Public and hotel pools are cleaned at night or between sessions, usually by one attendant. They need a corded robotic pool cleaner that scrubs and vacuums the floor by itself, and a trolley on which one person wheels it, with its cable, from store to pool. Walls need not be cleaned.

The attendant lowers the robot in, and it must sink upright without help. Afterwards it is lifted out at the edge, where it must shed its water. The dirt must come out without tools. The water is chlorinated or salted, and the trolley stands in sun and splash.

The robot runs from an existing poolside supply with a four-pole plug. The supply's hand remote, 46 × 23 × 109 mm, rides on the trolley.

This is a premium product: reliability counts before price. The maker assembles and tests in house. It buys from moulders, casters, machine shops, sheet and tube fabricators, extruders, printers, rubber and foam converters, coaters and electronics assemblers.

| Target or limit | Value |
|---|---|
| Yearly volume | 2,500 |
| Pool | up to 30 m long, 4 m deep |
| Floor | scrubbing contact kept over 15 mm dips |
| Travel | at least 12 m/min |
| Scrubbed width | at least 400 mm |
| Filtered flow | at least 30 m³/h |
| Particles held | 150 µm and larger |
| Debris held | 2 kg |
| Supply | 29 V DC, 260 W at rating, 16 A limit |
| Protection under water | IP68 |
| Sinking | within 2 minutes |
| Moving pump parts | out of reach of a 12 mm probe, even while the dirt is taken out |
| Robot, length × width × height | at most 660 × 640 × 420 mm |
| Robot and trolley, without cable | at most 33 kg |
| Loaded trolley | passes an 800 mm door |
| Push handle | 900 to 1,150 mm high |

**Design reasoning**

**What the brief asks of the machine**

The hard cases are 4 m of water (0.04 MPa) on the seals of the dry motor box, scrubbing on little underwater weight, and the trolley tipped onto its wheels with the robot hanging in front. I budget 25 kg for the robot and 4.9 kg for the trolley.

**1. Few shafts through the sealed box**

Separate motors for four wheels and two rollers would mean six wet shafts. I use one toothed track a side, which couples both wheels to one motor. Gears in the arms take the rollers' drive from the wheels. Only two drive shafts and the pump shaft leave the box, each behind two lip seals. At 4 m the water presses the box's base onto its cord seal with 0.04 MPa × 298 × 134 mm = 1.6 kN.

**2. Keeping the track on its pulley**

The wheels have 44 teeth and the pulley 20, at 10 mm pitch. A track running straight from wheel to pulley would wrap the pulley by only 15°, less than one tooth. Two rollers on the track's back raise this to 130°, or seven teeth. They are 60 mm across, the least that this belt takes on its back, so there is no margin. Their posts are eccentrics of 1 mm throw; half a turn of both takes up 6 mm of track. Sprung tensioners would yield on the side that pulls.

**3. Scrubbing without lifting the tracks**

Fixed rollers would lose the floor in a dip. Mine hang on arms 116 mm long, which swing from 26° below level to 9° above. They touch a flat floor at 16° below and reach 18.7 mm under it.

- Gears of 48, 25 and 18 teeth give a fin speed of 48/18 × 41/70 = 1.56 times travel, so the fins rub instead of rolling.
- A 3 mm wire spring on each axle gives 15 N·mm a degree. At 70° it gives 1.05 N·m, or 9.4 N at the roller. Weight adds an estimated 5 N.
- Stronger springs would unload the tracks. The robot weighs an estimated 38 N under water and the two rollers already take 29 N. Pump thrust and suction restore the tracks' grip.

**4. Filter area inside a short body**

A plain screen 246 mm across and 85 mm high has 660 cm². The same cylinder with 128 pleats, 45 mm deep, has 128 × 2 × 45 × 85 mm = 9,790 cm², so it clogs far later. The medium is 100 µm.

Water rises through two floor inlets and two flapped chimneys in a basket, drops grit into pockets beside them and passes the pleats inward. The pockets hang before and behind the motor box, and the pleats stand round the pump's shroud, which saves height. A rubber lip between basket and pump shroud stops the pump drawing unfiltered water from the flooded hull.

**5. What each drive needs and gets**

| Drive | Needs | Has |
|---|---|---|
| Track, each side | about 0.6 N·m for scrubbing (14.5 N × 0.8 × 41 mm × 48/18 × 20/44), plus travel | 2.7 N·m rated, 4.2 peak, 75 rpm |
| Pump | 0.35 N·m at 2,800 rpm = 103 W | 105 W, 2% over an estimate; load to be measured |
| Arms | contact force | springs and weight |

At peak the pulley pulls 4.2 N·m / 31.8 mm = 132 N. Grip, not the motor, limits travel. The shaft's bearings stand 27 mm apart. With 90 N of belt preload the outer one carries at most 222 × 44.5/27 = 366 N, a modest load for a 6802.

The impeller's pitch is 42 mm and its annulus 69 cm², which gives 49 m³/h without slip. I expect about 33.

**6. Sinking, draining and lifting**

A free-flooding hull needs no large seals, but trapped air would keep it afloat. Four 10 mm holes in the deck let the air out, and slits in the top shells pass it on. Flapped ports at front and rear empty the hull at the pool's edge. The back of the front handle's pocket is bolted to a deck wall with gussets and ribs. Lifting by one person isn't shown: 25 kg and 2 kg of dirt exceed the 25 kg of ISO 11228-1 before any trapped water, so a lifting aid must be agreed with the buyer.

**7. Power and cable**

The motors take 1.6 + 1.6 + 5.5 A; with the electronics the robot draws 8.9 A, or 258 W at 29 V. The 35 m cable has 4 mm² cores, 0.31 Ω there and back, so 26.3 V arrives at rating. It floats and has a swivel. A separate line takes the pull off the gland. Inside the box, service loops let the leads be plugged in before the base closes. One board carries the fuses, motor bridges and gyroscope, and senses walls by drive current.

**8. A trolley that carries the robot by its tracks**

The rails lie 416 mm apart, directly under the tracks. Tipped, each rail carries 123 N × 0.39 m = 48 N·m. A 25 × 4 mm tube has a section modulus of 1,206 mm³, so it sees 40 MPa, or 80 in a 2 g jolt. Each upright carries more above its brace: 80 N × 0.88 m / 1,155 mm³ = 61 MPa, or 122. Welding softens 6063-T6 to about 65 MPa, so the splice tubes must reach down past the braces, and the aged welds' strength has to be tested. Holes in the rails would weaken them, so the cross tube is notched round them instead. A moulded frame would need deep sections; welded 6063-T6 tube is slim and needs no large tool.

**Making, at 2,500 a year**

- Hull, covers, basket, wheels and gears: injection moulded, with draft and even walls. Glass-filled PP for the hull, glass-filled PBT for the motor box, ASA for most sunlit covers, PP for bumper and rear trim, acetal for running parts.
- Shaft and pump carriers: die-cast A380, bored for bearings and seals. They also lead motor heat into the water. A380 pits in salted water, so they must change to a coated low-copper alloy.
- The robot's shafts, axles and posts: 316 stainless, turned or cut from bar.
- Arm springs: coiled 301 stainless, passivated.
- Flaps, lips and gaskets: die cut from sheet.
- Trolley: tube sawn, bent, notched, welded, aged and powder coated; moulded PP base, which must be UV-stabilised. Sun and salt splash to be tested.
- Bought: motors, belts, bearings, seals, pleated medium, swivel, plugs, remote and screws.

**Assembly and service**

1. Build both drive modules and the pump; close the motor box, leak-test it at 0.5 bar, then fit impeller and shroud.
2. Fit bushes, springs, axles, drain flaps and bottom plate to the hull; lower in the motor box; bolt on the tension posts.
3. Add the deck with bumper and rear trim, then cable well, cable, floats, basket, filter, lid and top shells.
4. Fit wheels and pulleys, lay in the slack tracks, add the tension rollers and turn the posts taut.
5. Hang the rollers and arms, set the robot on its tracks to wind the springs, then fit the side panels, whose stops keep them wound.
6. Build the trolley, park the robot and coil the cable.

For daily service, the latch opens the lid, and cartridge and basket lift out by hand.

**Check against the brief**

| Target | Verdict |
|---|---|
| 2,500 a year | met by the processes; tooling not costed |
| 30 m pool, 4 m deep | met with the supply halfway along a long side, 3 m back: √(15² + 23²) + 4 = 31 m in a pool 20 m wide, cable 35 m; missed from one end, where a floating cable needs 3 + 30 + 4 = 37 m, and √(10² + 33²) + 4 = 38.5 m from its middle to the far corners. From a corner of that end it needs √(20² + 33²) + 4 = 42.6 m. Before release the cable must grow to 45 m, which leaves about 25.5 V at rating and a bigger coil; how its third layer hangs clear of the robot, the cable's float and the swivel has to be worked out |
| 4 m depth, IP68 | to be tested |
| 15 mm dips | met across the full width, 18.7 mm; missed in a dip under one side only, as both arms of a pair move together. Before release each half of a roller must hang level on its own arm, free of the other half, with its own spring of half the force. To be worked out are a second bearing in the hull for each half axle, and a longer one for the roller in its arm: the journals there span 24 mm with 0.3 mm of play at the inner end and, through the pinion's draft, 0.5 at the outer, on average 0.4, which alone would let the roller's inner end droop by 0.4/24 × 238 = 4 mm |
| 12 m/min | met by gearing, 200 mm × 75 rpm = 15; grip to be tested |
| 400 mm scrubbed | met, 444 mm of roller fins |
| 30 m³/h | to be tested, 33 estimated |
| 150 µm | met by the 100 µm medium; the fit of lips and lid round it to be tested |
| 2 kg debris | missed for sand: the pockets hold 0.8 litre, 1.3 kg at 1.6 kg/l, and must grow to 1.25 litre; leaves lie above, to be tested |
| 29 V, 260 W, 16 A | not shown: 258 W rests on the estimated pump load, so the board must cap the lasting draw at 260 W; 14.6 A at peak, but its 11 A pump limit lets 16.2 A through and must drop below 10.8 A |
| Sinks upright in 2 minutes | to be tested, about 50 s estimated |
| Sheds its water | to be tested |
| 12 mm probe | to be tested; the gaps are about 10 mm in the top guard and 11 at the inflow. There a rib ties the upper end of each of the 24 bars to the shroud's closed ring; with ribs on only six, the other 18 could be bent aside, so that fingers could reach the impeller |
| Robot size | met, 598 (arms level) × 580 × about 370 mm |
| 33 kg | open, 29.9 kg is only budgeted; the parts have to be weighed |
| 800 mm door | met, about 690 mm with the coil of 35 m; to be checked with 45 m, which adds a third layer |
| Handle height | met, 1,027 mm |
| No tools for dirt | met |
| Remote on the trolley | met, in a clip |

The model doesn't yet have the changes due before release: it still has, among others, the 35 m cable and its coil, and rollers whose two arms move together.

These weak spots stay open. With the pump off the tracks carry only about 9 N, so the robot barely drives; the board must keep the pump on. The arms leave unscrubbed strips, 38 mm wide, between rollers and side brushes, so lanes must overlap. 301 resists chlorides less well than 316, so the springs need a corrosion test or 316 wire; acetal needs a chlorine test. Tipping the loaded trolley takes about 160 N at the handle, and up to 20 N more with the 35 m cable; if a trial shows that to be too much for one person, the wheels must move forward.

design.py (build123d, millimetres) builds the pieces and their assembly, and ends with product, the parts list, where each made piece names the folder of its shop programs. Its other words: bodies: what moves as one, the first standing still; joins: how the copies of a body hold; joints: a tree, each at 0 in the pose drawn; stops: copies that meet at the end of a range; couples: gears, screws, belts and cables; springs: their two ends; cables: drawn only; order: each copy with the way it comes from, and how far; show: about six seconds of the product at work; limbs: a latch, tab or flap that bends as part of its piece; yearly: how many are made in a year; spec: the ratings, loads, sizes and flows of such a product; drives: what moves each axis; tools: tool points with their payload. Part 1 of 4:

FILE: design.py
"""Corded pool-floor cleaning robot, parked on its caddy."""
import math
from functools import cache

from build123d import *


# x runs across the robot, its front is toward -y. Shells and frames are drawn in the product's frame.
# What turns about x is drawn along its own z, which counts from the robot's middle plane outward.

WALL, DRAFT, GAP, LID_GAP = 3, 1, 0.6, 1.1
SHUT_OFF = 3.2  # the lean of edges along which a mould's halves shut on each other
PILOT = {2.9: 2.3, 3.5: 2.8, 4.2: 3.3}  # cored holes for thread-forming screws
CLEAR = {2.9: 3.2, 3.5: 4, 4: 4.5, 4.2: 4.6, 5: 5.5, 6: 6.6}
BOSS_D, WASHER_T = 8.6, 1
FILLET, THICK_FILLET, ROOT_FILLET = 1.3, 2.2, 0.8  # inside corners of thin and of thick walls, and the roots of ribs and bosses

# Tracks: coated T10 timing belts with a K6 guide
HUB_Y, HUB_Z = 142, 146
TRACK_X, TRACK_W, TRACK_BACK = 190, 36, 4
PITCH, PITCH_DEPTH, TOOTH_H = 10, 0.9, 2.5
TRACK_MIDDLE, GUIDE_H, GUIDE_W, GUIDE_TIP, GUIDE_PLAY = TRACK_X + TRACK_W / 2, 4, 6, 3.3, 0.4
WHEEL_TEETH, PULLEY_TEETH, WHEEL_WEB = 44, 20, 2.6
DRIVE_Z, TENSION_Y, TENSION_Z, TENSION_D = 203.8, 65, 218, 60  # a T10 belt takes back idlers from 60
SHAFT_D, RUN_D, FLATS, FLATS_X, SHAFT_END, PULLEY_SEAT_D = 12, 12.2, 8, 209, 226, 11
POST_D, POST_X, POST_FOOT_X, POST_END, POST_FOOT_D = 14, 183, 188.5, 228, 24
THROW = 1  # the posts stand at the slack end of their throw, and half a turn of both takes up 6 mm of track
POST_FLATS, POST_FLATS_X, POST_TIP = 12, 231.5, 239  # a post's end, for a 12 mm spanner
POST_GROOVE_D, POST_GROOVE_W = 12, 1.35  # for an E-clip DIN 6799 12
POST_BOLTS, POST_PLATE_X, POST_PLATE_T, POST_PLATE_H = [(y, TENSION_Z - THROW) for y in (-TENSION_Y, TENSION_Y)], 177, 4.76, 18
POST_PLATE_HALF = TENSION_Y + 13
BUSH_D, BUSH_X, AXLE_END, AXLE_CHAMFER, AXLE_WASHER = 18, 184, 258.5, 0.6, (5.3, 15, 1.2)
THREAD_DEPTH = 13  # M5 in the ends of axles, shafts and posts

# Arms and their gears
ARM_R, ARM_NOSE_R, ARM_IN, ARM_OUT, ARM_RING_D = 63, 30, 238, 262, 24
ARM_LOW, ARM_HIGH, LUG_R, LUG_SPAN, STOP_SPAN = -26, 9, 70, 18, 17
ARM_POSE = {"front": -16, "rear": -16}
MODULE, SUN_TEETH, IDLER_TEETH, PINION_TEETH, BACKLASH, GEAR_RELIEF = 2, 48, 25, 18, 0.3, 2.5
GEAR_X, GEAR_W, SUN_HEX, HUB_D, IDLER_POST_D, IDLER_END, JOURNAL_D = 242.5, 8, 17, 19.7, 10, 256, 18
AXLE_FLATS_X = GEAR_X + GEAR_W + 0.3
IDLER_AT, IDLER_GATE = MODULE * (SUN_TEETH + IDLER_TEETH) / 2, (0, 12)
ARM_L = IDLER_AT + MODULE * (IDLER_TEETH + PINION_TEETH) / 2
SPRING_WIRE, SPRING_R, SPRING_TURNS, SPRING_PITCH, SPRING_FREE = 3, 9, 14, 3.5, 70  # a torsion spring on each axle, and its preload in degrees
SPRING_X, SPRING_SLOPE, SPRING_BEND, SPRING_TAIL, SPRING_END = 171, 45, 6, 8, 121  # its foot's place, its leg's slope, the radius of heel and hook, its straight ends, and the angle at which its coil ends
SPRING_START = 270 - SPRING_SLOPE
SPRING_WOUND = 360 * SPRING_TURNS + SPRING_START - SPRING_END
SPRING_L = SPRING_PITCH * SPRING_WOUND / 360
AXLE_PIN_D, AXLE_PIN_L, AXLE_PIN_X = 4, 20, round(SPRING_X - SPRING_L - SPRING_BEND)  # in the spring's hook

# Rollers and side brushes
ROLLER_R, ROLLER_X, ROLLER_SPLIT, ROLLER_FINS, ROLLER_STARTS, ROLLER_SKINS, ROLLER_HUB = 41, 234, 0.5, 12, 6, 4, (62, 9)
CORE_D, CORE_WALL, ROD_D, ROD_END, ROLLER_HEX, ROLLER_WEB, BRUSH_HEX = 50, 5.6, 10, 259.5, 15, 2.5, 11
CORE_SEAT_D, CORE_SEAT = 39.5, 17  # the pipe's bore is 37.2 to 39, so its ends are bored for the plugs
BRUSH_R, BRUSH_IN, BRUSH_OUT, BRUSH_FINS, BRUSH_SEAT = 40.5, 263.5, 290, 24, 274
BRUSH_SPIGOT_D, PINION_END = 7.6, BRUSH_SEAT + 2.2  # the washer seats on the pinion and nips the brush
PINION_FROM = ROLLER_X - 14.5  # its gated end stops short of the floor of the roller's socket

# Chassis and deck
TUB_X, TUB_Y, TUB_Z, DECK_Z, TUB_WALL, DECK_T = 179, 204, 88, 306, 4.3, 4.4
DECK_TOP, PLATE_Z = DECK_Z + DECK_T, TUB_Z - 4
DRAIN_BOLT_X, DRAIN_Z, DRAIN_TOP, DRAIN_HALF = 19, 135, 205, 82
DRAIN_BOLT_Z = 173
INLET_Y, INLET_SIZE, INLET_MOUTH, INLET_TOP = 103, (130, 24), (190, 36), 111.3
WEEP_HOLES = [(100, y) for y in (-140, -40, 0, 40, 140)]  # they empty the hull below its drain ports
AIR_HOLES, AIR_HOLE_D = [(x, y) for x in (-160, 160) for y in (-188, 188)], 10  # in the deck: the hull's air leaves by them, so that the robot sinks
PLATE_SCREWS = [(x, y) for x in (-125, 125) for y in (-150, -50, 50, 150)]
SEATS = [(x, y) for x in (-152, 152) for y in (-96, 96)]
DECK_SCREWS = [(x, y) for x in (-150, -30, 30, 150) for y in (-214.5, 214.5)]
PANEL_SCREWS, PANEL_POST_X = [(-183, 256), (-36, 274), (187, 294), (-32, 128), (47, 164)], 202
COVER_WELLS, COVER_WELL_Z = [(x, -256) for x in (-226, 226)], 326
COVER_BOSSES, COVER_BOSS_Z = [(way * x, y) for way in (-1, 1) for x, y in ((222, 228), (140, 238))], 378
FLOAT_SIZE, FLOAT_AT = (66, 290, 15), (206, 20)  # they leave weight enough under water for the tracks and the sprung rollers

# Motor unit
BOX_X, BOX_Y, BOX_Z, BOX_TOP, BOX_WALL, BOX_EDGE, BOX_RIB_TOP, BASE_Z = 146, 64, 137, 247, 4.4, 5, 228, 130
BASE_TOP = BASE_Z + 4.3
BOX_END_X, BOX_FLANGE_TOP = 159, BOX_Z + 4
BOX_SCREWS = [(x, y) for x in (-120, -60, 0, 60, 120) for y in (-77, 77)] + [(x, y) for x in (-BOX_END_X, BOX_END_X) for y in (-52, 52)]
BOX_BOLTS = [(x, 0) for x in (-BOX_END_X, BOX_END_X)]  # with nuts: under the drive ports the side cores leave no room for a boss
PORT_D, PORT_X, CARRIER_HALF, CARRIER_T, CARRIER_RING = 64, 158, 39, 4, (65, 2.5)
NOSE_D, NOSE_END, SEAL_X, SEAL_D, SEAL_W, TIGHT = 33, 206, 195.5, 22, 5, 0.01
FIXED_BEARING, FREE_BEARING, BEARING_W = (17, 26, 161), (15, 24, 188), 5  # 6803 and 6802: bore, outside and place
MOTOR_PILOT_D, MOTOR_PILOT_X = 28, BOX_X + 2
BEARING_SPACER, BEARING_SPACER_SPAN = (25.4, 1.2), (MOTOR_PILOT_X + 0.2, FIXED_BEARING[2])
CARRIER_SCREWS = [(y, z) for y in (-31, 31) for z in (-31, 31)]
GEARMOTOR_SCREWS = [(y, z) for y in (-19, 19) for z in (-19, 19)]
COUPLING_X, COUPLING_D, SET_SCREW_X, SET_SCREW_D, MOTOR_SHAFT_D = 148.5, 20, 153.5, 5, 8
PUMP_Z, PUMP_SCREWS = 232, [(x, y) for x in (-33, 33) for y in (-33, 33)]
PUMP_BEARING_Z, PUMP_BEARING_D, PUMP_BEARING_W, PUMP_SEAL_D, PUMP_SEAL_W = 233, 22, 7, 19, 7
PUMP_PORT_Z, PUMP_NOSE_TOP = PUMP_Z + CARRIER_T, BOX_TOP + 15
IMPELLER_R, IMPELLER_Z, IMPELLER_TOP, IMPELLER_PITCH, BLADE_SWEEP = 50, 278, 299, 42, 45  # 33 m3/h for 0.35 N m at 2,800 rpm
SHROUD_SCREWS, SHROUD_R, SHROUD_LEGS, SKIRT_T, SHROUD_Z, VANE_Z = [(x, y) for x in (-66, 66) for y in (-30, 30)], 60, 24, 2.4, 280, 328
SOCKET_X, SOCKET_Z, SOCKET_LIFT = 118, 200, 1.2
BOARD_SIZE, BOARD_AT, BOARD_T = (96, 110), (92, 0, 142), 1.6
BOARD_PLUGS = {"J1": (22, 44), "J2": (18, -46), "J3": (-20, -46), "J4": (-22, 42)}
BOARD_HOLES = [(x, y) for x in (-43, 43) for y in (-50, 50)]
BOARD_PEGS = [(BOARD_PLUGS["J1"][0] + x, BOARD_PLUGS["J1"][1] - 3.2) for x in (-8, 8)]  # of the Mega-Fit socket

# Filter: 128 pleats, 45 deep and 85 high, give 9,790 cm2; the basket under them holds 0.8 litre of grit in its two pockets, and leaves above them
PLEATS, PLEAT_IN, PLEAT_OUT, FILTER_Z, FILTER_TOP, FILTER_R, SEAT_R = 128, 78, 123, 264, 349, 156, 150
FILTER_SEAL_R, SEAL_T, SEAL_FREE = SEAT_R - 0.2, 2, 3  # the sponge rings, fitted and free
BASKET_R, BASKET_WALL, BASKET_Z, BASKET_TOP, BASKET_TABS = 148.5, 2.5, 115, FILTER_TOP - SEAL_T, (40, 220)
FLANGE_Z = BASKET_TOP - BASKET_WALL
SEAT_Z = FLANGE_Z - SEAL_T
SADDLE_Z, SADDLE_X, SADDLE_Y, POCKET_Y, BASKET_COLLAR_R = 255, 102, 70, 87, SHROUD_R + 4.5
FLAP_Z, FLAP_SCREWS, FLAP_HINGE = 215, (-50, 0, 50), 22.5
GASKET_W, GASKET_FREE = 6, 5
SCREEN_Y, SCREEN_SIZE, SCREEN_T = 125, (104, 10), 0.3
LIP_R, LIP_T = (BASKET_COLLAR_R - 0.7, BASKET_COLLAR_R + 14), 1.5
BASKET_LIP_R, BASKET_LIP_T = (SHROUD_R - 0.9, SADDLE_Y - 1.5), 1
SKIRT_Z = SADDLE_Z + 3  # up to here the shroud's skirt is closed, as a land for the basket's lip

# Skin. A row: y and z of the shoulder's crest; depth of the lid's bed and its half width; height of the ridge and its half width; drop at the side
SKIN = [(-292, 225, 0, 104, 0, 60, 30), (-292, 255, 0, 104, 0, 60, 30), (-290.5, 285, 2, 104, 0, 60, 30), (-282, 314, 6, 104, 0, 60, 31),
        (-263, 343, 10, 106, 0, 60, 33), (-232, 367, 11, 112, 0, 60, 35), (-203, 380, 11, 120, 6, 58, 37), (-168, 391, 10, 136, 19, 56, 38),
        (-120, 400, 8, 154, 29, 52, 40), (-75, 405, 7, 163, 35, 50, 40), (-30, 407, 6, 166, 37, 48, 40), (15, 408, 6, 166, 38, 46, 40),
        (55, 408, 5, 164, 40, 44, 40), (85, 407.5, 5, 162, 39, 44, 40), (120, 406.5, 4, 157, 26, 44, 40), (155, 405, 3, 150, 11, 44, 40),
        (190, 403, 2, 140, 1, 44, 40), (230, 399.5, 0, 130, 0, 44, 40), (275, 395, 0, 130, 0, 44, 40)]
BODY_X, SHOULDER_X, BODY_REAR, BELT_Z, TAIL_KNEE = 264, 222, 258, 290, 368
SEAM = [(-310, BELT_Z, 0), (-283, BELT_Z, 10), (-222, 253, 0), (-159, 286, 200), (-105, 303, 90), (-62, 303, 40), (-30, 286, 40), (12, 283, 110),
        (85, 303, 300), (197, 320, 300), (BODY_REAR, 336, 0)]
HINGE_X, HINGE_Y, HINGE_Z, HINGE_D, LID_OPEN, HINGE_TAB, KNUCKLE_R = 84, -206, 358, 5, 100, 7.5, 6.2
LID_FRONT = -222
LID_EDGE = [(HINGE_X + way * HINGE_TAB, LID_FRONT - out, 0) for way, out in ((-1, 0), (-1, 4), (1, 4), (1, 0))] + [
    (113, LID_FRONT, 3), (113, -190, 30), (152, -130, 120), (163, -45, 200), (163, 60, 200), (152, 150, 150), (136, 198, 12)]
SURROUND = [(126, 282, 0), (104, 293, 12), (79, 353, 14)]
SLITS = [((227, -150), (227, -178)), ((227, -192), (227, -216)), ((227, -226), (227, -241)),
         ((176, -150), (171, -184)), ((169, -198), (164, -230)), ((162, -243), (159, -263))]
OUTLETS, OUTLET_D = [(-112, 423, 16.5), (118, 429, -21.5)], 70  # y, z and tilt
HEEL = [(0, -44), (14, -6)]  # the edge of the lid's lugs that meets the stop pins, from the hinge
LUG_NECK, LUG_END, LID_RIB_T, LID_RIB_END = 16, 46, 1.6, 170  # over the stop pins the lugs run on into ribs, from the hinge
DUCT_Z, DUCT_SCREW_Z, DUCT_SCREWS = 352.1, 420, [(x, y) for x in (-38, 38) for y in (-58, 58)]
LATCH_SCREWS, LATCH_TOP, LATCH_Y = [(x, 183) for x in (-24, 24)], 416, 203
WELL_X, WELL_Y, WELL_Z, WELL_LEDGE, WELL_SCREWS = 98, 191, 359, 392, [(-80, 222), (0, 222), (86, 222)]
GLAND_AT, GLAND_D, GROMMET_AT, GROMMET_D = (54, 214), 32, (54, 185), 28  # the box plug passes the well, the gland's nut and the deck
BUMPER_Y, BUMPER_END, HANDLE_X, HANDLE_Z, HANDLE_TOP, HANDLE_BACK = -294, -210, 70, 292, 342, -228
HANDLE_BOLTS, HANDLE_HEM, HANDLE_TAB_Z, APRON_Z = [(x, 324) for x in (-56, 56)], 299, 334, 264
BUMPER_TAB_Y, BUMPER_SCREWS = -272, [(x, 276) for x in (-215, -116, 116, 215)]
BUMPER_SLOTS = [(218, 230, 237), (208, 230, 230)]  # x from and to, and z
GRIP_BACK, GRIP_BOLTS, TRIM_TAB_Y, TRIM_SCREWS = 237, [(x, 335) for x in (-38, 38)], 253, [(x, 350) for x in (-190, 190)]
PANEL_IN, PANEL_BEVEL, PANEL_CREASE = 244, (10, 5), [(-24, 125), (63, 171)]

# Caddy
UPRIGHT_X, UPRIGHT_Y, TUBE_D, TUBE_WALL, JOINT_Z, HANDLE_H, HANDLE_BEND, CAP_T = 238, 390, 30, 2, 373, 1012, 55, 4
RAIL_X, RAIL_D, RAIL_WALL, RAIL_Z, RAIL_FRONT, RAIL_REAR, RAIL_BEND = 208, 25, 4, 60.4, -212, 590, 60
FOOT_X, CROSS_D, CROSS_END = 135, 20, 199.5
THIN_D, THIN_WALL, HANGER_Z, HANGER_TOP, HANGER_Y, HANGER_BEND, HANGER_START = 16, 1.5, 777, 895, 206, 30, 380
ROD_Z, ROD_HOLE_X, LOW_ROD_Z, LOW_ROD_END, CLAMP_H = 520, 70, 385, 218, 92
GUSSET, GUSSET_T, LUG_T = (58, 50), 3.04, 4.76
BRACE, BRACE_T = (110, 72, 45), 2.28  # how far it reaches back, up and forward
SPACER_TUBE = (20, 2)
SPLICE_D, SPLICE_Z, SPLICE_TOP = 25.4, 180, 450
UPRIGHT_BOLTS, CLAMP_BOLT_Z = (200, 285), 405
CADDY_Y, CADDY_R, CADDY_X, CADDY_AXLE_D, CADDY_HUB, RIM_R, TYRE_W = 563, 88, 300, 15, 18, 60, 44
CADDY_BASE_Z, CADDY_BASE_FRONT, CADDY_BASE_SCREW_Y, COLLAR_Z = 78, 362, 490, 169
CLIP_Z, CLIP_H, REMOTE_AT, REMOTE_SIZE = ROD_Z + THIN_D / 2, 31, (230, 425, 499), (46, 23, 109)

# Floating cable, 35 m long, and what rides on it
CABLE_D, CABLE_SEAT_D, CABLE_BITE_D, LEAD_D, TETHER_D, TETHER_HOLE, COIL_TURNS = 16, 14.6, 13, 9, 6, 12, 19
EGG_AT, EGG_SIZE, EGG_WALL, EGG_SCREWS = (172, 334, 290), (34, 54), 2.5, [(-22, 17), (22, 17)]
CABLE_GRIP_AT, CABLE_GRIP = (*EGG_AT[:2], 168), (46, 100, 13)  # half width, length, width of its bars
CABLE_GRIP_SCREWS, CABLE_GRIP_BOLT, CABLE_GRIP_RIBS = [(15, 15), (-15, -15)], (39, 93), range(-18, 19, 6)
SWIVEL_AT, TETHER_AT, TETHER_DROP = (60, 334, 96), (112, 240), 27

CUT, KEEP = Mode.SUBTRACT, Mode.INTERSECT
XZ = Plane((0, 0, 0), (1, 0, 0), (0, -1, 0))  # its z is -y
YZ = Plane.YZ
FOOT = (Align.CENTER, Align.CENTER, Align.MIN)


# Sketch and feature helpers
def tan(degrees):
    return math.tan(math.radians(degrees))


def polar(radius, degrees):
    return radius * math.cos(math.radians(degrees)), radius * math.sin(math.radians(degrees))


def outline(corners, inset=0):
    """A closed wire through corners (x, y, radius), moved inward by inset."""
    spots = [Vector(c[0], c[1]) for c in corners]
    hand = math.copysign(1, sum(a.cross(b).Z for a, b in zip(spots, spots[1:] + spots[:1])))
    ends = []
    for k, (spot, corner) in enumerate(zip(spots, corners)):
        a, b = (spot - spots[k - 1]).normalized(), (spots[(k + 1) % len(spots)] - spot).normalized()
        turn = math.atan2(a.cross(b).Z, a.dot(b))
        spot += Vector(-a.Y - b.Y, a.X + b.X) * (hand * inset / (1 + a.dot(b)))
        radius = max(corner[2] - inset * hand * math.copysign(1, turn), 0.4) if len(corner) > 2 and corner[2] else 0
        reach = radius * math.tan(abs(turn) / 2)
        ends.append((spot - a * reach, a, spot + b * reach, radius))
    edges = []
    for k, (start, way, end, radius) in enumerate(ends):
        edges.append(Edge.make_line(ends[k - 1][2], start))
        if radius:
            edges.append(Edge.make_tangent_arc(start, way, end))
    return Wire(edges)


def rect(x0, x1, y0, y1, radius=0):
    return [(x0, y0, radius), (x1, y0, radius), (x1, y1, radius), (x0, y1, radius)]


def centred(half_x, half_y, radius=0):
    return rect(-half_x, half_x, -half_y, half_y, radius)


def both(half):
    """An outline from its +x half."""
    return half + [(-c[0], *c[1:]) for c in reversed(half)]


def hexagon(flats):
    return [polar(flats / math.sqrt(3), 60 * k) for k in range(6)]


def stacked(levels, on=Plane.XY, ruled=True):
    """A loft through levels (corners, z, inset)."""
    return Solid.make_loft([on.location * Pos(0, 0, z) * outline(corners, inset) for corners, z, inset in levels], ruled)


def prism(corners, z0, z1, draft=0, inset=0, on=Plane.XY):
    """An extrusion from z0 to z1 that narrows by draft on its way."""
    if draft:
        return stacked([(corners, z0, inset), (corners, z1, inset + tan(draft) * abs(z1 - z0))], on)
    return Solid.extrude(Face(on.location * Pos(0, 0, z0) * outline(corners, inset)), on.z_dir * (z1 - z0))


def peg(d, z0, z1, draft=0, at=(0, 0), on=Plane.XY):
    """A round boss or hole of diameter d at z0 that narrows by draft toward z1."""
    foot, high = Plane(on.from_local_coords((*at, z0)), on.x_dir, on.z_dir * math.copysign(1, z1 - z0)), abs(z1 - z0)
    return Solid.make_cone(d / 2, d / 2 - tan(draft) * high, high, foot) if draft else Solid.make_cylinder(d / 2, high, foot)


def pegs(places, d, z0, z1, draft=0, on=Plane.XY):
    return [peg(d, z0, z1, draft, at, on) for at in places]


def seat(d, z0, z1, land=7):
    """A cored hole that fits over its first length from z0, and widens from there toward z1."""
    end = z0 + math.copysign(land, z1 - z0)
    return peg(d, z0, end).fuse(peg(d, end, z1, -DRAFT))


def section(corners):
    """A face through corners (r, z, radius), to be revolved about z."""
    return Face(XZ.location * outline(corners))


def band(r0, r1, z0, z1, draft=0.7):
    """The section of a ring from r0 to r1 that thins from z0 toward z1."""
    thin = tan(draft) * abs(z1 - z0)
    return section([(r0, z0), (r1, z0), (r1 - thin, z1), (r0 + thin, z1)])


def slanted_rib(x, thick, y0, y1, z0, z1, tip):
    """A rib along y that stands on y0 to y1 at z0, and on the length tip at z1."""
    slim = max(thick / 2 - tan(0.6) * abs(z1 - z0), 0.6)
    return stacked([(rect(x - thick / 2, x + thick / 2, *sorted((y0, y1))), z0, 0), (rect(x - slim, x + slim, *sorted(tip)), z1, 0)])


def spokes(count, r0, r1, z0, z1, thick=2.2, start=0):
    return [Rot(0, 0, start + 360 * k / count) * prism(rect(r0, r1, -thick / 2, thick / 2), z0, z1, 0.6) for k in range(count)]


def sharp_edges(shape, hollow, where):
    """The edges in a shape's inside (hollow) or outside corners; where chooses them by their middles."""
    seen, found = {}, []
    for face in shape.faces():
        for edge in face.edges():
            at = edge @ 0.5
            if edge in seen and where(at):
                first, second = seen[edge].normal_at(at), face.normal_at(at)
                if first.get_angle(second) > 25 and (second.cross(edge % 0.5).dot(first) > 0) == hollow:
                    found.append(edge)
            seen[edge] = face
    return found


def inside_corners(builder, where):
    return sharp_edges(builder.part, True, where)


def rounded(body, radius, where):
    """A body with those of its outside corners rounded."""
    return body.fillet(radius, sharp_edges(body, False, where))


def near(a, b):
    return abs(a - b) < 0.05


def off_axis(at):
    return math.hypot(at.X, at.Y)


def mirrored(shapes):
    """Features on the +x side and their images on the other."""
    return [*shapes, *(shape.mirror(YZ) for shape in shapes)]


def turned_round(shapes):
    """Features at one end and the same at the other."""
    return [*shapes, *(Rot(0, 0, 180) * shape for shape in shapes)]


def tub_x(z):
    return TUB_X + tan(DRAFT) * (z - TUB_Z)


def tub_y(z):
    return TUB_Y + tan(DRAFT) * (z - TUB_Z)


# The skin, and the covers that are cut from it
def ease(t):
    t = min(max(t, 0), 1)
    return t * t * (3 - 2 * t)


def relief(row, x):
    """How far the skin stands above the shoulder's crest line at x."""
    _, _, bed, bed_x, ridge, ridge_x, _ = row
    return ridge * ease((ridge_x + 70 - abs(x)) / 80) - bed * ease((bed_x + 36 - abs(x)) / 44)


def crest_line(x, wall, drop=0):
    """Points (y, z) from nose to tail at x, wall under the skin; drop is the share of the roll toward the side."""
    line = []
    for k, row in enumerate(SKIN):
        before, after = SKIN[max(k - 1, 0)], SKIN[min(k + 1, len(SKIN) - 1)]
        run = Vector(after[0] - before[0], after[1] - before[1])
        slope = math.hypot((relief(row, x + 1) - relief(row, x - 1)) / 2, (relief(after, x) - relief(before, x)) / run.length)
        out = relief(row, x) - wall * math.hypot(1, slope) - drop * (row[6] - wall)
        line.append((row[0] - run.Y / run.length * out, row[1] + run.X / run.length * out))
    return line


def side_view(line, x, lean=0):
    """The closed outline under a crest line."""
    spot = lambda y, z: Vector(x - lean * (z - BELT_Z), y, z)
    points, heel = [spot(y, z) for y, z in line], spot(line[-1][0], line[0][1])
    steps = [0.0]
    for a, b in zip(SKIN, SKIN[1:]):
        steps.append(steps[-1] + math.dist(a[:2], b[:2]))
    return Wire([Edge.make_spline(points, parameters=steps), Edge.make_line(points[-1], heel), Edge.make_line(heel, points[0])])


@cache
def skin(wall=0):
    """The body's outer shape, or what lies wall inside it."""
    stations = [(SHOULDER_X * k / 16, 0) for k in range(17)]
    stations += [(SHOULDER_X + (BODY_X - SHOULDER_X - wall) * math.sin(t), 1 - math.cos(t)) for t in (math.radians(a) for a in (18, 36, 54, 71, 87))]
    stations = [(-x, drop) for x, drop in stations[:0:-1]] + stations
    return Solid.make_loft([side_view(crest_line(x, wall, drop), x, tan(1.5) * x / BODY_X) for x, drop in stations])


def below_seam(lift=0):
    """All that lies under the top cover's lower edge."""
    return prism([(y, z + lift, r) for y, z, r in SEAM] + [(400, SEAM[-1][1] + lift), (400, 100), (SEAM[0][0], 100)], -400, 400, on=YZ)


def lid_plan(inset=0):
    return prism(both(LID_EDGE), 310, 470, DRAFT, inset - 90 * tan(DRAFT))


def surround_mask(inset=0, back=HANDLE_BACK + 1):
    """The handle's surround as seen from the front."""
    return prism(both(SURROUND), -back, 330, DRAFT, inset - tan(DRAFT) * (back + 271), XZ)


def well_mask(inset=0):
    return prism(rect(-WELL_X, WELL_X, WELL_Y - 20, 400), 330, 470, DRAFT, inset - 70 * tan(DRAFT))


def slit(a, b):
    along = Vector(*b) - Vector(*a)
    return Pos(*a) * Rot(0, 0, math.degrees(math.atan2(along.Y, along.X))) * prism(rect(0, along.length, -0.8, 0.8), 320, 410)


def cover_tail():
    """All that lies behind the top shells; their rear edge leans further where their flank is steep."""
    y, z = BODY_REAR + 0.8, TAIL_KNEE
    return prism([(y - tan(SHUT_OFF) * (z - 300), 300), (400, 300), (400, 470), (y + tan(DRAFT) * (470 - z), 470), (y, z)], -400, 400, on=YZ)


def surround_opening():
    return surround_mask(-GAP, HANDLE_BACK + 14)


def cover_openings():
    """What is cut from the skin to leave the left top shell."""
    other_side = prism(rect(-400, 0.1, -400, 400), 200, 470)  # the two shells meet behind the handle
    return [other_side, below_seam(GAP / 2), cover_tail(), lid_plan(-LID_GAP), well_mask(-GAP), surround_opening()]


@cache
def make_left_top_shell():
    well, bosses = COVER_WELLS[1], COVER_BOSSES[2:]
    with BuildPart() as shell:
        add(skin())
        add(skin(WALL).cut(peg(15, COVER_WELL_Z, 400, -DRAFT, well), *pegs(bosses, BOSS_D, COVER_BOSS_Z, 420, -DRAFT)), mode=CUT)
        for opening in cover_openings():
            add(opening, mode=CUT)
        for span in ((0.7, HINGE_X - HINGE_TAB - 4), (HINGE_X + HINGE_TAB + 4, 125)):  # stands on the handle's tab, under the strip behind the handle
            add(prism(rect(*span, HANDLE_BACK + 2, HANDLE_BACK + 3.6), HANDLE_TAB_Z + 0.2, 380, -0.6) & skin(WALL / 2))
        add([peg(9.6, COVER_WELL_Z + WALL, 400, -DRAFT, well), *pegs(bosses, PILOT[4.2] + 0.1, COVER_BOSS_Z, COVER_BOSS_Z + 16, 0.55)], mode=CUT)
        add([peg(CLEAR[4.2], COVER_WELL_Z, COVER_WELL_Z + WALL, at=well), *(slit(a, b) for a, b in SLITS)], mode=CUT)  # the slits let the air out
    return shell.part


def make_right_top_shell():
    with BuildPart() as shell:
        add(make_left_top_shell().mirror(YZ))
    return shell.part


def outlet_place(y, z, tilt):
    return Location((0, y, z), (tilt, 0, 0))


def outlet_seat():
    """The conical seat of an outlet ring, about the ring's own origin."""
    return Solid.make_cone(OUTLET_D / 2 + 0.5, OUTLET_D / 2 + 0.5 + 16 * tan(25), 16, Plane.XY.offset(-8))


def hinge_lug(x0, x1):
    """One of the lid's lugs, with the heel that ends its swing, and the rib that leads the stop's load into the skin."""
    profile = [(-10.6, HEEL[0][1], 5), (*HEEL[0], 2), (*HEEL[1], 25), (33.5, LUG_NECK, 36), (LUG_END + 20, LUG_NECK + 0.5, 60), (LID_RIB_END, 60, 0), (-11.8, 60, 0)]
    side = prism([(HINGE_Y + y, HINGE_Z + z, r) for y, z, r in profile], x0 - 1.5, x1 + 1.5, on=YZ)
    foot, lug = HINGE_Z + HEEL[0][1] - 1, (x1 - x0) / 2
    rib = LID_RIB_T / 2 - tan(0.6) * (HINGE_Z + LUG_NECK - foot)
    plan = both([(lug, -20, 0), (lug, LUG_END, 40), (rib, LUG_END + 15, 40), (rib, LID_RIB_END + 1, 0)])
    return side & prism([(x0 + lug + x, HINGE_Y + y, r) for x, y, r in plan], foot, HINGE_Z + 62, -0.6)


def hinge_pins():
    """Where the hinge's pin lies, and the stop pin that the heel meets with the lid open."""
    tip, root = (Vector(*corner) for corner in HEEL)
    along = (root - tip).normalized()
    stop = (tip + along * 5 + Vector(along.Y, -along.X) * HINGE_D / 2).rotate(Axis.Z, LID_OPEN)
    return [(HINGE_Y, HINGE_Z), (HINGE_Y + stop.X, HINGE_Z + stop.Y)]


def make_lid():
    with BuildPart() as lid:
        add(skin())
        inside = [peg(BOSS_D - 0.6, DUCT_SCREW_Z, 460, -0.6, at) - peg(PILOT[4.2] + 0.1, DUCT_SCREW_Z, 460, 0.55, at) for at in DUCT_SCREWS]
        inside += mirrored([hinge_lug(HINGE_X - 6.3, HINGE_X - 3.7), hinge_lug(HINGE_X + 3.7, HINGE_X + 6.3),
                            prism(rect(44, 46, 176, 195), WELL_LEDGE, 420, -0.6)])
        add(skin(WALL).cut(*inside), mode=CUT)
        add(lid_plan(), mode=KEEP)
        fillet(inside_corners(lid, lambda at: HINGE_Y - 12 < at.Y < 0 and 0.6 < abs(abs(abs(at.X) - HINGE_X) - 5) < 3), ROOT_FILLET)  # the lugs' flanks
        add([boss - skin(WALL / 2) for boss in pegs(LATCH_SCREWS, BOSS_D, LATCH_TOP - 2.5, 395, -DRAFT)])
        add([outlet_place(*outlet) * outlet_seat() for outlet in OUTLETS], mode=CUT)
        add(pegs(LATCH_SCREWS, PILOT[3.5], LATCH_TOP, 395), mode=CUT)
        add(mirrored([peg(HINGE_D + 0.2, HINGE_X - 10, HINGE_X + 10, at=(HINGE_Y, HINGE_Z), on=YZ)]), mode=CUT)
    return lid.part


def make_outlet_ring():
    r = OUTLET_D / 2
    with BuildPart() as ring:
        revolve(section([(r - 1.6, -22), (r + 0.3, -22), (r + 0.45, -8), (r + 0.45 + 8.6 * tan(25), 0.6), (r + 0.4, 0.6, 0.5),
                         (r - 1.2, -5)]), Axis.Z)
        add([prism(rect(x - 1, x + 1, -r, r), -22, -16, DRAFT) & peg(2 * r - 1, -23, -15) for x in (-22, -11, 0, 11, 22)])  # finger guard
    return ring.part


DUCT_PLAN = both([(45, -160, 40), (61, -40, 200), (61, 40, 200), (45, 163, 40)])


def duct_body(wall=0):
    tray = prism(DUCT_PLAN, DUCT_Z + wall, 470, -DRAFT, wall)
    tray = tray.cut(*pegs(DUCT_SCREWS, 9.8 + 2 * wall, DUCT_SCREW_Z - 2.5 + wall, DUCT_Z - 1, -DRAFT))
    return rounded(tray, FILLET + 2.5 - wall, lambda at: near(at.Z, DUCT_Z + wall))


def make_outlet_duct():
    with BuildPart() as duct:
        add(duct_body())
        add(duct_body(2.5), mode=CUT)
        add(skin(WALL + 0.4), mode=KEEP)
        add([peg(2 * IMPELLER_R + 3, DUCT_Z, DUCT_Z + 2.5), *pegs(DUCT_SCREWS, CLEAR[4.2], DUCT_SCREW_Z - 3, DUCT_SCREW_Z)], mode=CUT)
    return duct.part


LATCH_PLAN = both([(32, 166, 8), (44, LATCH_Y + 2.5, 3)])


def latch_cap(wall=0):
    return prism(LATCH_PLAN, 394 - wall, LATCH_TOP - wall, 8, wall - 3)


def make_latch():
    y0, y1, catch = LATCH_Y + 2, LATCH_Y + 5, WELL_Z - 0.3
    with BuildPart() as latch:
        add(latch_cap())
        add(rounded(latch_cap(2.5), FILLET, lambda at: near(at.Z, LATCH_TOP - 2.5)), mode=CUT)
        add(skin(-0.4), mode=CUT)
        add(prism([(y0 - 0.4, 408), (y0 + 0.5, catch - 8), (y1 - 1.2, catch - 8), (y1 + 3.2, catch - 1), (y1 + 3.2, catch), (y1 + 0.3, catch),
                   (y1 - 0.8, 408)], -15, 15, on=YZ)
            & prism(rect(-14, 14, LATCH_Y - 10, LATCH_Y + 20), 409, catch - 9, SHUT_OFF))
        add(pegs(LATCH_SCREWS, CLEAR[3.5], LATCH_TOP - 3, LATCH_TOP), mode=CUT)
    return latch.part


def well_body(wall=0):
    return prism(rect(-WELL_X + 1, WELL_X - 1, WELL_Y, BODY_REAR - 1.2, 4 + wall / 3), WELL_Z + wall, 420, -DRAFT, wall)


def well_top():
    """All that lies above the cable well's rim."""
    return prism([(150, WELL_LEDGE), (199.5, WELL_LEDGE), (199.5 + tan(SHUT_OFF) * (402 - WELL_LEDGE), 402), (300, 392), (300, 440), (150, 440)], -200, 200, on=YZ)


def make_cable_well():
    with BuildPart() as well:
        add(well_body())
        add([rounded(well_body(WALL), WALL / 2, lambda at: near(at.Z, WELL_Z + WALL)), well_top()], mode=CUT)
        add([prism(rect(-16, 16, LATCH_Y - 5, LATCH_Y + 5.6, 1), WELL_Z, WELL_Z + WALL), peg(GLAND_D + 0.4, WELL_Z, WELL_Z + WALL, at=GLAND_AT)], mode=CUT)
        add(pegs(WELL_SCREWS, CLEAR[4.2], WELL_Z, WELL_Z + WALL), mode=CUT)
    return well.part


def bumper_band(wall=0):
    """The bumper's wrap-round band with an ear at each corner."""
    plain = both([(BODY_X + 0.5, BUMPER_Y, 38), (BODY_X + 5, -170, 0)])
    eared = both([(BODY_X + 12, BUMPER_Y - 3, 16), (BODY_X + 16.5, -170, 0)])
    return stacked([(eared, 205, wall), (eared, 238 - wall / 2, wall), (plain, 252 - wall / 2, wall), (plain, 300, wall)])


BUMPER_HEM = [(BUMPER_END, 215, 4), (-266, 217, 60), (-310, 226, 0)]


def bumper_trims():
    """What is cut from the band: all round its side view, and the notch under the handle."""
    top = [(y, z - GAP / 2 - tan(SHUT_OFF) * max(SEAM[1][0] - y, 0), r) for y, z, r in SEAM[:3]]
    edge = top + [(BUMPER_END - 2, 243, 14), *BUMPER_HEM]
    around = prism(rect(-330, -100, 150, 400), -400, 400, on=YZ) - prism(edge, -401, 401, on=YZ)
    return [around, prism(both([(78, 200, 0), (71, 240, 3)]), 250, 320, DRAFT, on=XZ)]


def nose(depth):
    """What lies more than depth under the skin, round the handle."""
    return Solid.extrude(Face(side_view(crest_line(90, depth), -150)), (300, 0, 0))


def surround_body(wall=0):
    return nose(wall - 2.2) & surround_mask(wall)


def handle_pocket(wall=0):
    return prism(rect(-HANDLE_X, HANDLE_X, HANDLE_Z, HANDLE_TOP, 9), -HANDLE_BACK + WALL - wall, 310, -DRAFT, 0.8 - wall, XZ)


def finger_room():
    """The handle's pocket is open below, so that the fingers close round the bar in front of it."""
    return prism(centred(HANDLE_X + 9, 20), -HANDLE_BACK - 8, -BUMPER_TAB_Y + 0.3, SHUT_OFF, on=XZ).moved(Pos(0, 0, HANDLE_HEM - 20))


def make_front_bumper():
    with BuildPart() as bumper:
        add(bumper_band())
        add(bumper_band(WALL), mode=CUT)
        add([boss & bumper_band(WALL / 2) for boss in pegs(BUMPER_SCREWS, BOSS_D, -BUMPER_TAB_Y, 300, -DRAFT, XZ)])
        add(prism(rect(-226, 226, BELT_Z - 3.4, BELT_Z + 1), -BUMPER_Y - 2, 283, DRAFT, on=XZ))
        add([prism(rect(-126, 126, z - 1.3, z + 1.3), -BUMPER_Y - 2, -BUMPER_TAB_Y + 0.3, 0.6, on=XZ) for z in (258, BUMPER_SCREWS[0][1])])  # the bar's ribs
        for trim in bumper_trims():
            add(trim, mode=CUT)
        add(surround_body() - surround_body(WALL) - nose(9) - prism(centred(200, 400), 200, BELT_Z - 2))
        add((handle_pocket(WALL) & surround_body(WALL / 2).fuse(prism(rect(-90, 90, -240, -200), 280, 343))) - finger_room())
        add([handle_pocket(), *pegs(BUMPER_SCREWS, PILOT[4.2] + 0.1, -BUMPER_TAB_Y, -BUMPER_Y - 3, 0.55, XZ)], mode=CUT)
        add([peg(19, -HANDLE_BACK + WALL, -HANDLE_BACK + WALL + 2, 10, at, XZ) - peg(13, -HANDLE_BACK + WALL, -HANDLE_BACK + WALL + 2, -10, at, XZ)
             for at in HANDLE_BOLTS])
        add(pegs(HANDLE_BOLTS, CLEAR[5], -HANDLE_BACK, -HANDLE_BACK + WALL, on=XZ), mode=CUT)
        add(mirrored([prism(rect(x0, x1, z - 0.8, z + 0.8), -BUMPER_Y - 1, -BUMPER_Y + 4, -3, on=XZ) for x0, x1, z in BUMPER_SLOTS]), mode=CUT)
    return bumper.part


TRIM = [(BODY_REAR + 1.6, 264.5, 276, 398.5, 41), (275, 261, 302, 396, 36), (286, 252, 327, 388, 26), (291, 240, 343, 374, 13)]  # y, half width, z from and to, radius


def trim_body(wall=0):
    levels = []
    for (y, half, z0, z1, radius), (back, side, low) in zip(TRIM, ((0.02, 1, 2), (0.4, 0.95, 1.3), (0.8, 0.65, 0.6), (1, 0.25, 0.1))):
        levels.append((rect(-half + side * wall, half - side * wall, z0 + low * wall, z1 - side * wall, radius - side * wall), back * wall - y, 0))
    return stacked(levels, XZ, ruled=False)


def grip_pocket(wall=0):
    return prism(rect(-53, 53, 319, 351, 8), -GRIP_BACK - WALL + wall, -310, -DRAFT, -wall, XZ)


def make_rear_trim():
    with BuildPart() as trim:
        add(trim_body())
        add(trim_body(WALL), mode=CUT)
        behind = trim_body(WALL / 2).fuse(prism(rect(-220, 220, 310, 380), -220, -TRIM[0][0] - 1, on=XZ))
        add([boss & behind for boss in (grip_pocket(WALL), *pegs(TRIM_SCREWS, BOSS_D, -TRIM_TAB_Y, -300, -0.6, XZ))])
        add([grip_pocket(), *pegs(TRIM_SCREWS, PILOT[4.2] + 0.2, -TRIM_TAB_Y, -287.5, 0.55, XZ)], mode=CUT)
        add(pegs(GRIP_BOLTS, CLEAR[5], -GRIP_BACK, -GRIP_BACK - WALL, on=XZ), mode=CUT)
    return trim.part


def arm_stop(end, tip):
    """Corners of the stop between an arm's lugs, upper one first; end is -1 at the front."""
    middle = -(ARM_LOW + ARM_HIGH) / 2
    spots = [polar(r, middle + a * STOP_SPAN / 2) for r, a in ((77, 1), (ARM_R + 1.5, 1), (ARM_R + 1.5, -1), (77, -1))]
    return [(end * (HUB_Y - u), HUB_Z + v, radius) for (u, v), radius in zip(spots, (0, tip, tip, 0))]

FRONT_ARCH, REAR_ARCH = [(-80, 196, 40), (-110, 227, 45), (-152, 229, 80)], [(185, 233, 100), (110, 225, 45), (80, 196, 40)]
PANEL_KNEE, PANEL_LEAN = 215, 4.8


def panel_edge(tip=0):
    """The side panel's outline; tip is the radius at its points."""
    seam = [(y + 2 * (k == 0), z - GAP / 2, r or tip) for k, (y, z, r) in enumerate(SEAM[2:])]
    return [*seam, (BODY_REAR, 284, 20), (228, 247, 45), *REAR_ARCH, *arm_stop(1, tip), (54, 106, 6),
            (-56, 106, 6), *arm_stop(-1, tip)[::-1], *FRONT_ARCH, (BUMPER_END + 1.5, 214, tip), (BUMPER_END - 0.5, 243, tip)]


def panel_facets(wall=0):
    """What is cut from the panel's face: the bevels of both wheel arches, and the facet under the crease."""
    face = Plane((BODY_X, 0, PANEL_KNEE), (0, 1, 0), (1, 0, -tan(PANEL_LEAN)))
    arches = [[(-46, 60, 0), (-66, 150, 100), *FRONT_ARCH, (-250, 203, 0), (-250, 60, 0)],
              [(290, 60, 0), (290, 250, 0), *REAR_ARCH, (66, 150, 100), (42, 60, 0)]]
    bevels = [prism([(y, z - PANEL_KNEE, r) for y, z, r in arch], -0.6 * wide - 1 - wall, 3, -55, 1.5 - wall / 2, face)
              for arch, wide in zip(arches, PANEL_BEVEL)]
    (y0, z0), (y1, z1) = PANEL_CREASE
    crease = face.location * Pos(y0, z0 - PANEL_KNEE, -wall) * Rot(0, 0, math.degrees(math.atan2(z1 - z0, y1 - y0))) * Rot(4, 0, 0)
    return [*bevels, crease * prism(rect(-70, 125, -90, 30), 0, 20)]


@cache
def panel_body(wall=0, radius=0):
    """The side panel's shape, with that radius where its rim meets its face; the face leans in toward the floor."""
    foot = BODY_X - tan(PANEL_LEAN) * (PANEL_KNEE - 60)
    face = prism([(200, 60), (foot - wall, 60), (BODY_X - wall, PANEL_KNEE, 600), (BODY_X - wall, 400), (200, 400)], -300, 300, on=XZ)
    if not radius:
        return (prism(panel_edge(), PANEL_IN - wall, BODY_X + 1, DRAFT, wall, YZ) & face).cut(*panel_facets(wall))
    rim = rounded(prism(panel_edge(wall + radius + 0.5), PANEL_IN - wall, BODY_X - wall, DRAFT, wall, YZ), radius, lambda at: near(at.X, BODY_X - wall))
    return rounded((rim & face).cut(*panel_facets(wall)), radius, lambda at: at.X > PANEL_IN + wall and at.Z < HUB_Z)


@cache
def make_left_side_panel():
    with BuildPart() as panel:
        add(panel_body())
        add(panel_body(2.8, FILLET), mode=CUT)
        add([post & panel_body(1.4).fuse(prism(rect(-200, 220, 115, 310), 190, PANEL_IN, on=YZ)) for post in pegs(PANEL_SCREWS, 14.6, PANEL_POST_X, 280, -0.6, YZ)])
        fillet(inside_corners(panel, lambda at: at.X > PANEL_IN and any(math.dist((at.Y, at.Z), post) < 8.5 for post in PANEL_SCREWS)), ROOT_FILLET)
        add(pegs(PANEL_SCREWS, 10, PANEL_POST_X + WALL, 280, -0.6, YZ), mode=CUT)
        fillet(inside_corners(panel, lambda at: near(at.X, PANEL_POST_X + WALL)), ROOT_FILLET)
        add(pegs(PANEL_SCREWS, CLEAR[4.2], PANEL_POST_X, PANEL_POST_X + WALL, on=YZ), mode=CUT)
    return panel.part


def make_right_side_panel():
    with BuildPart() as panel:
        add(make_left_side_panel().mirror(YZ))
    return panel.part


# Chassis
def tub(wall=0):
    hull = prism(centred(TUB_X, TUB_Y, 10), TUB_Z + wall, DECK_Z + wall, -DRAFT, wall * (1 - tan(DRAFT))) & \
        prism(both([(TUB_Y - 22 - wall / 2, TUB_Z - 1 + wall), (TUB_Y + 8 - wall / 2, TUB_Z + 29 + wall), (260, 400)]), -300, 300, on=YZ)
    return rounded(hull, THICK_FILLET + TUB_WALL - wall, lambda at: at.Z < HUB_Z)


def seat_towers(wall=0):
    return pegs(SEATS, 19 - 2 * wall, BASE_Z - wall, TUB_Z - 1, -DRAFT)


def drive_slot():
    half = NOSE_D / 2 + 0.5
    return prism([(-half + 0.01, DRIVE_Z - half, half - 0.4), (half - 0.01, DRIVE_Z - half, half - 0.4), (half + 2.2, 330), (-half - 2.2, 330)],
                 170, 200, on=YZ)


def side_bosses():
    bosses = pegs([(y, HUB_Z) for y in (-HUB_Y, HUB_Y)], BUSH_D + 7, BUSH_X, 178, -DRAFT, YZ)
    bosses += pegs(POST_BOLTS, POST_FOOT_D + 5, POST_X, 178, -DRAFT, YZ)
    return bosses + [peg(BOSS_D, PANEL_POST_X, tub_x(z) - 1.5, -DRAFT, (y, z), YZ) for y, z in PANEL_SCREWS]


def side_holes():
    holes = pegs([(y, HUB_Z) for y in (-HUB_Y, HUB_Y)], BUSH_D, 170, BUSH_X, on=YZ)
    holes += [prism(rect(y - 1.6, y + 1.6, HUB_Z, HUB_Z + 14), BUSH_X - 2, BUSH_X, on=YZ) for y in (-HUB_Y, HUB_Y)]  # notch that locks the bush
    holes += pegs(POST_BOLTS, CLEAR[5], 170, POST_X, on=YZ)
    return holes + [peg(PILOT[4.2] + 0.1, PANEL_POST_X, tub_x(z), 0.55, (y, z), YZ) for y, z in PANEL_SCREWS]


def drain_holes():
    """Openings in the front wall: drain ports, bolt holes and the recesses beside them."""
    ports = [rect(x - 14, x + 14, 143, 160, 4) for x in (-51, -17, 17, 51)]
    holes = [prism(port, 212, 198, DRAFT, on=XZ) for port in ports] + pegs([(x, DRAIN_BOLT_Z) for x in (-DRAIN_BOLT_X, DRAIN_BOLT_X)], CLEAR[4], 198, 212, on=XZ)
    return holes + [prism(rect(x - 8, x + 8, 146, 166, 1), 212, tub_y(156) - 1.6, DRAFT, on=XZ) for x in (-160, -123, 123, 160)]


def post_plate_seat():
    """An upright land in the hull's wall; it runs out upward into the wall's draft."""
    z0 = TENSION_Z - POST_PLATE_H / 2 - 0.5
    return prism(rect(170, POST_PLATE_X, -POST_PLATE_HALF - 2, POST_PLATE_HALF + 2), z0, z0 + 70, -0.5)


def spring_ribs():
    """The foot of each arm's spring lies between one of these and the hull's wall."""
    x, toe = SPRING_X - SPRING_WIRE / 2 - 0.2, (spring_leg() @ 0).X - HUB_Y
    return turned_round([prism(rect(x - 2.8, x, toe - 2 * SPRING_TAIL, toe + 4, 1.2), TUB_Z, TUB_Z + TUB_WALL + 8, DRAFT)])


def make_chassis():
    with BuildPart() as chassis:
        add(tub())
        add(mirrored(side_bosses()))
        add(turned_round([prism(rect(-168, 168, tub_y(DECK_Z) - 2, 221, 0), DECK_Z, DECK_Z - WALL, DRAFT)])
            + pegs(DECK_SCREWS, BOSS_D, DECK_Z - 1, DECK_Z - 16, DRAFT))
        add(tub(TUB_WALL).cut(*seat_towers(), *spring_ribs(), *pegs(PLATE_SCREWS, BOSS_D, TUB_Z + 17, TUB_Z, -DRAFT)), mode=CUT)
        fillet(inside_corners(chassis, lambda at: near(at.Z, DECK_Z - WALL) and near(abs(at.Y), tub_y(at.Z))), WALL / 2)
        fillet(inside_corners(chassis, lambda at: near(at.Z, DECK_Z - WALL) or near(at.Z, TUB_Z + TUB_WALL) or near(abs(at.X), tub_x(at.Z))), ROOT_FILLET)
        add([tower - peg(BOSS_D - 0.6, BASE_Z - 15, BASE_Z, -DRAFT, at) for tower, at in zip(seat_towers(2.8), SEATS)], mode=CUT)
        add(prism(centred(117, 165, 12), TUB_Z, TUB_Z + 20, DRAFT), mode=CUT)
        add(mirrored([drive_slot(), post_plate_seat(), *side_holes()]) + turned_round(drain_holes()), mode=CUT)
        add(pegs(SEATS, PILOT[4.2], BASE_Z, BASE_Z - 15) + pegs(PLATE_SCREWS, PILOT[4.2], TUB_Z, TUB_Z + 14)
            + pegs(DECK_SCREWS, PILOT[4.2], DECK_Z, DECK_Z - 16), mode=CUT)
    return chassis.part


def inlet_plan(size=INLET_SIZE, y=INLET_Y):
    return rect(-size[0] / 2, size[0] / 2, y - size[1] / 2, y + size[1] / 2, 4)


def inlet(wall=0):
    """The rear inlet's funnel, on whose top the basket stands."""
    throat = (INLET_SIZE[0] + 2 * GASKET_W - 3, INLET_SIZE[1] + 2 * GASKET_W - 4)
    grown = lambda size: (size[0] + 2.8 * wall, size[1] + 2 * wall)
    return stacked([(inlet_plan(grown(INLET_MOUTH)), PLATE_Z + wall / 2, 0), (inlet_plan(grown(throat)), INLET_TOP - 2.6 + wall, 0)])


def make_bottom_plate():
    with BuildPart() as plate:
        add(prism(centred(134, 174, 14), TUB_Z, PLATE_Z, 8))
        add(prism(centred(116.3, 164.3, 11.3), TUB_Z, TUB_Z + 8, DRAFT) - prism(centred(114, 162, 9), TUB_Z, TUB_Z + 8, -DRAFT))
        add([prism(rect(-115, 115, v - 1, v + 1), TUB_Z, TUB_Z + 8, DRAFT) for v in (-60, -20, 20, 60)])
        add(turned_round([inlet(2.6)]))
        add(turned_round([inlet(), prism(inlet_plan(), INLET_TOP, INLET_TOP - 3, -DRAFT)]), mode=CUT)
        add(pegs(PLATE_SCREWS, CLEAR[4.2], PLATE_Z, TUB_Z) + pegs(WEEP_HOLES, 6, TUB_Z, PLATE_Z, -DRAFT), mode=CUT)
    return plate.part


FLAP_T, FLAP_NIPPED, FLAP_HOLE, FLAP_BAR_T, FLAP_BAR_HALF = 1.5, 1.25, 6.6, 3, INLET_SIZE[0] / 2
INLET_FLAP = rect(-INLET_SIZE[0] / 2 - 5, INLET_SIZE[0] / 2 + 5, -6, FLAP_HINGE + INLET_SIZE[1] / 2 + 5, 6)
DRAIN_FLAP, DRAIN_FLAP_T, DRAIN_FLAP_HOLE = rect(-72, 72, -35, 9, 4), 1, 7.4


def make_inlet_flap():
    with BuildPart() as flap:
        extrude(Face(outline(INLET_FLAP)), FLAP_T)
        add(pegs([(x, 0) for x in FLAP_SCREWS], FLAP_HOLE, 0, FLAP_T), mode=CUT)
    return flap.part


def make_flap_bar():
    with BuildPart() as bar:
        add(prism(centred(FLAP_BAR_HALF, 6, 3), 0, FLAP_BAR_T, 2))
        add(pegs([(x, 0) for x in FLAP_SCREWS], FLAP_HOLE - 0.2, 0, -FLAP_NIPPED))  # the screws clamp through these, not through the rubber
        add(pegs([(x, 0) for x in FLAP_SCREWS], CLEAR[3.5], -FLAP_NIPPED, FLAP_BAR_T), mode=CUT)
    return bar.part


DRAIN_BOLTS, DRAIN_COVER_H = [(x, 0) for x in (-DRAIN_BOLT_X, DRAIN_BOLT_X)], 7
DRAIN_PLAN = rect(-DRAIN_HALF, DRAIN_HALF, DRAIN_Z - DRAIN_BOLT_Z - 2, DRAIN_TOP - DRAIN_BOLT_Z + 30, 4)


def make_drain_flap():
    with BuildPart() as flap:
        extrude(Face(outline(DRAIN_FLAP)), DRAIN_FLAP_T)
        add(pegs(DRAIN_BOLTS, DRAIN_FLAP_HOLE, 0, DRAIN_FLAP_T), mode=CUT)
    return flap.part


def drain_ways():
    """Gaps in the cover's rim: the water leaves here while the open flap lies on the grille."""
    return [prism(way, 0, DRAIN_COVER_H - 2.2, SHUT_OFF) for way in (rect(-72, 72, -45, -35), rect(-90, 90, -32, -8))]


def make_drain_cover():
    floor, nipped = DRAIN_COVER_H - 2.2, 0.85 * DRAIN_FLAP_T
    with BuildPart() as cover:
        add(stacked([(DRAIN_PLAN, 0, 0), (DRAIN_PLAN, 1.8, 0.03), (DRAIN_PLAN, DRAIN_COVER_H, 1.5)]))
        add(rounded(prism(DRAIN_PLAN, 0, floor, 12, 2.2), ROOT_FILLET, lambda at: near(at.Z, floor)), mode=CUT)
        add(drain_ways(), mode=CUT)
        add([prism(rect(-70, 70, -1, 1), floor + 1, nipped, DRAFT), *pegs(DRAIN_BOLTS, 9, floor + 1, nipped, DRAFT)])
        fillet(inside_corners(cover, lambda at: abs(at.X) < 71 and abs(at.Y) < 5), ROOT_FILLET)
        add(pegs(DRAIN_BOLTS, DRAIN_FLAP_HOLE - 0.2, nipped, 0))
        windows = [rect(x - 2, x + 2, -33, -14) for x in range(-52, 53, 8)] + [rect(x - 6, x + 6, -10, -4) for x in (-38, 38)]
        add([prism(window, DRAIN_COVER_H, floor, 3) for window in windows] + pegs(DRAIN_BOLTS, CLEAR[4], 0, DRAIN_COVER_H), mode=CUT)
    return cover.part


DECK_X = PANEL_IN - 2
DECK_PLAN = both([(80, HANDLE_BACK, 0), (104, BUMPER_TAB_Y, 0), (DECK_X, BUMPER_TAB_Y, 12), (DECK_X, TRIM_TAB_Y, 12), (64, TRIM_TAB_Y, 0),
                  (62, GRIP_BACK, 0)])


def deck_towers(wall=0):
    """The filter's well and the hollow towers that carry the top cover and the cable well."""
    towers = pegs(COVER_BOSSES, 15.6 - 2 * wall, COVER_BOSS_Z - wall, DECK_Z + 1 - wall, -DRAFT) + pegs(WELL_SCREWS, 17 - 2 * wall, WELL_Z - wall, DECK_Z + 1 - wall, -DRAFT)
    return towers + [peg(2 * (SEAT_R + 3.4 - wall), SEAT_Z + wall, DECK_Z + 1 - wall, -DRAFT)]


def deck_holes():
    """Holes that side cores form: along y at the front and at the rear, and along x."""
    front = pegs(HANDLE_BOLTS, CLEAR[5], -HANDLE_BACK - 5, -HANDLE_BACK, on=XZ) + pegs(BUMPER_SCREWS, CLEAR[4.2], -BUMPER_TAB_Y - 5, -BUMPER_TAB_Y + 1, on=XZ)
    rear = pegs(GRIP_BOLTS, CLEAR[5], -GRIP_BACK + 5, -GRIP_BACK, on=XZ) + pegs(TRIM_SCREWS, CLEAR[4.2], -TRIM_TAB_Y + 5, -TRIM_TAB_Y - 1, on=XZ)
    return front, rear, pegs(hinge_pins(), HINGE_D - 0.04, HINGE_X - 4, HINGE_X + 4, on=YZ)


def tab(x, half, y, way, z_hole, z_root, z_tip, reach=16):
    """An upright wall with its face at y and a gusset at each end; it is one wall thick at its hole."""
    lean = tan(0.6) * abs(z_hole - z_root)
    wall = prism(rect(x - half, x + half, *sorted((y - way * 2, y + way * (WALL + lean)))), z_root, z_tip, 0.6) & prism(rect(-300, 300, *sorted((y, y + way * 9))), 200, 400)
    return [wall, *(slanted_rib(u, 2.6, y + way, y + way * reach, z_root, z_tip, (y + way, y + way * reach / 4)) for u in (x - half + 2, x + half - 2))]


def knuckle_throat():
    """The room under a hinge's knuckle that the lid's tab swings into."""
    r, floor = KNUCKLE_R, DECK_TOP - HINGE_Z
    corners = [(-90, floor, 0), (9, floor + 1, 0), (9, -17, 0), (3, -r - 0.1, 0), (-r - 0.1, -r, r - 0.2), (-r - 0.1, 0, 0), (-90, 1, 0)]
    return prism([(HINGE_Y + y, HINGE_Z + z, radius) for y, z, radius in corners], HINGE_X - 5, HINGE_X + 5, on=YZ) & prism(centred(300, 400), DECK_TOP + 2, 400)


def knuckle():
    """Carries the hinge's pin on its nose and the stop pin behind it."""
    y, z = hinge_pins()[1]
    front = HINGE_Y - KNUCKLE_R
    profile = [(front, DECK_Z + 1), (y + 14, DECK_Z + 1), (y + 7.5, z + 7.5, 7), (y - 5, z + 7.5, 8), (front, HINGE_Z + KNUCKLE_R * tan(35), KNUCKLE_R)]
    return (prism(profile, 70, 100, on=YZ) & prism(rect(HINGE_X - 2.9, HINGE_X + 2.9, -240, -140), DECK_Z, 390, 0.55)) - knuckle_throat()
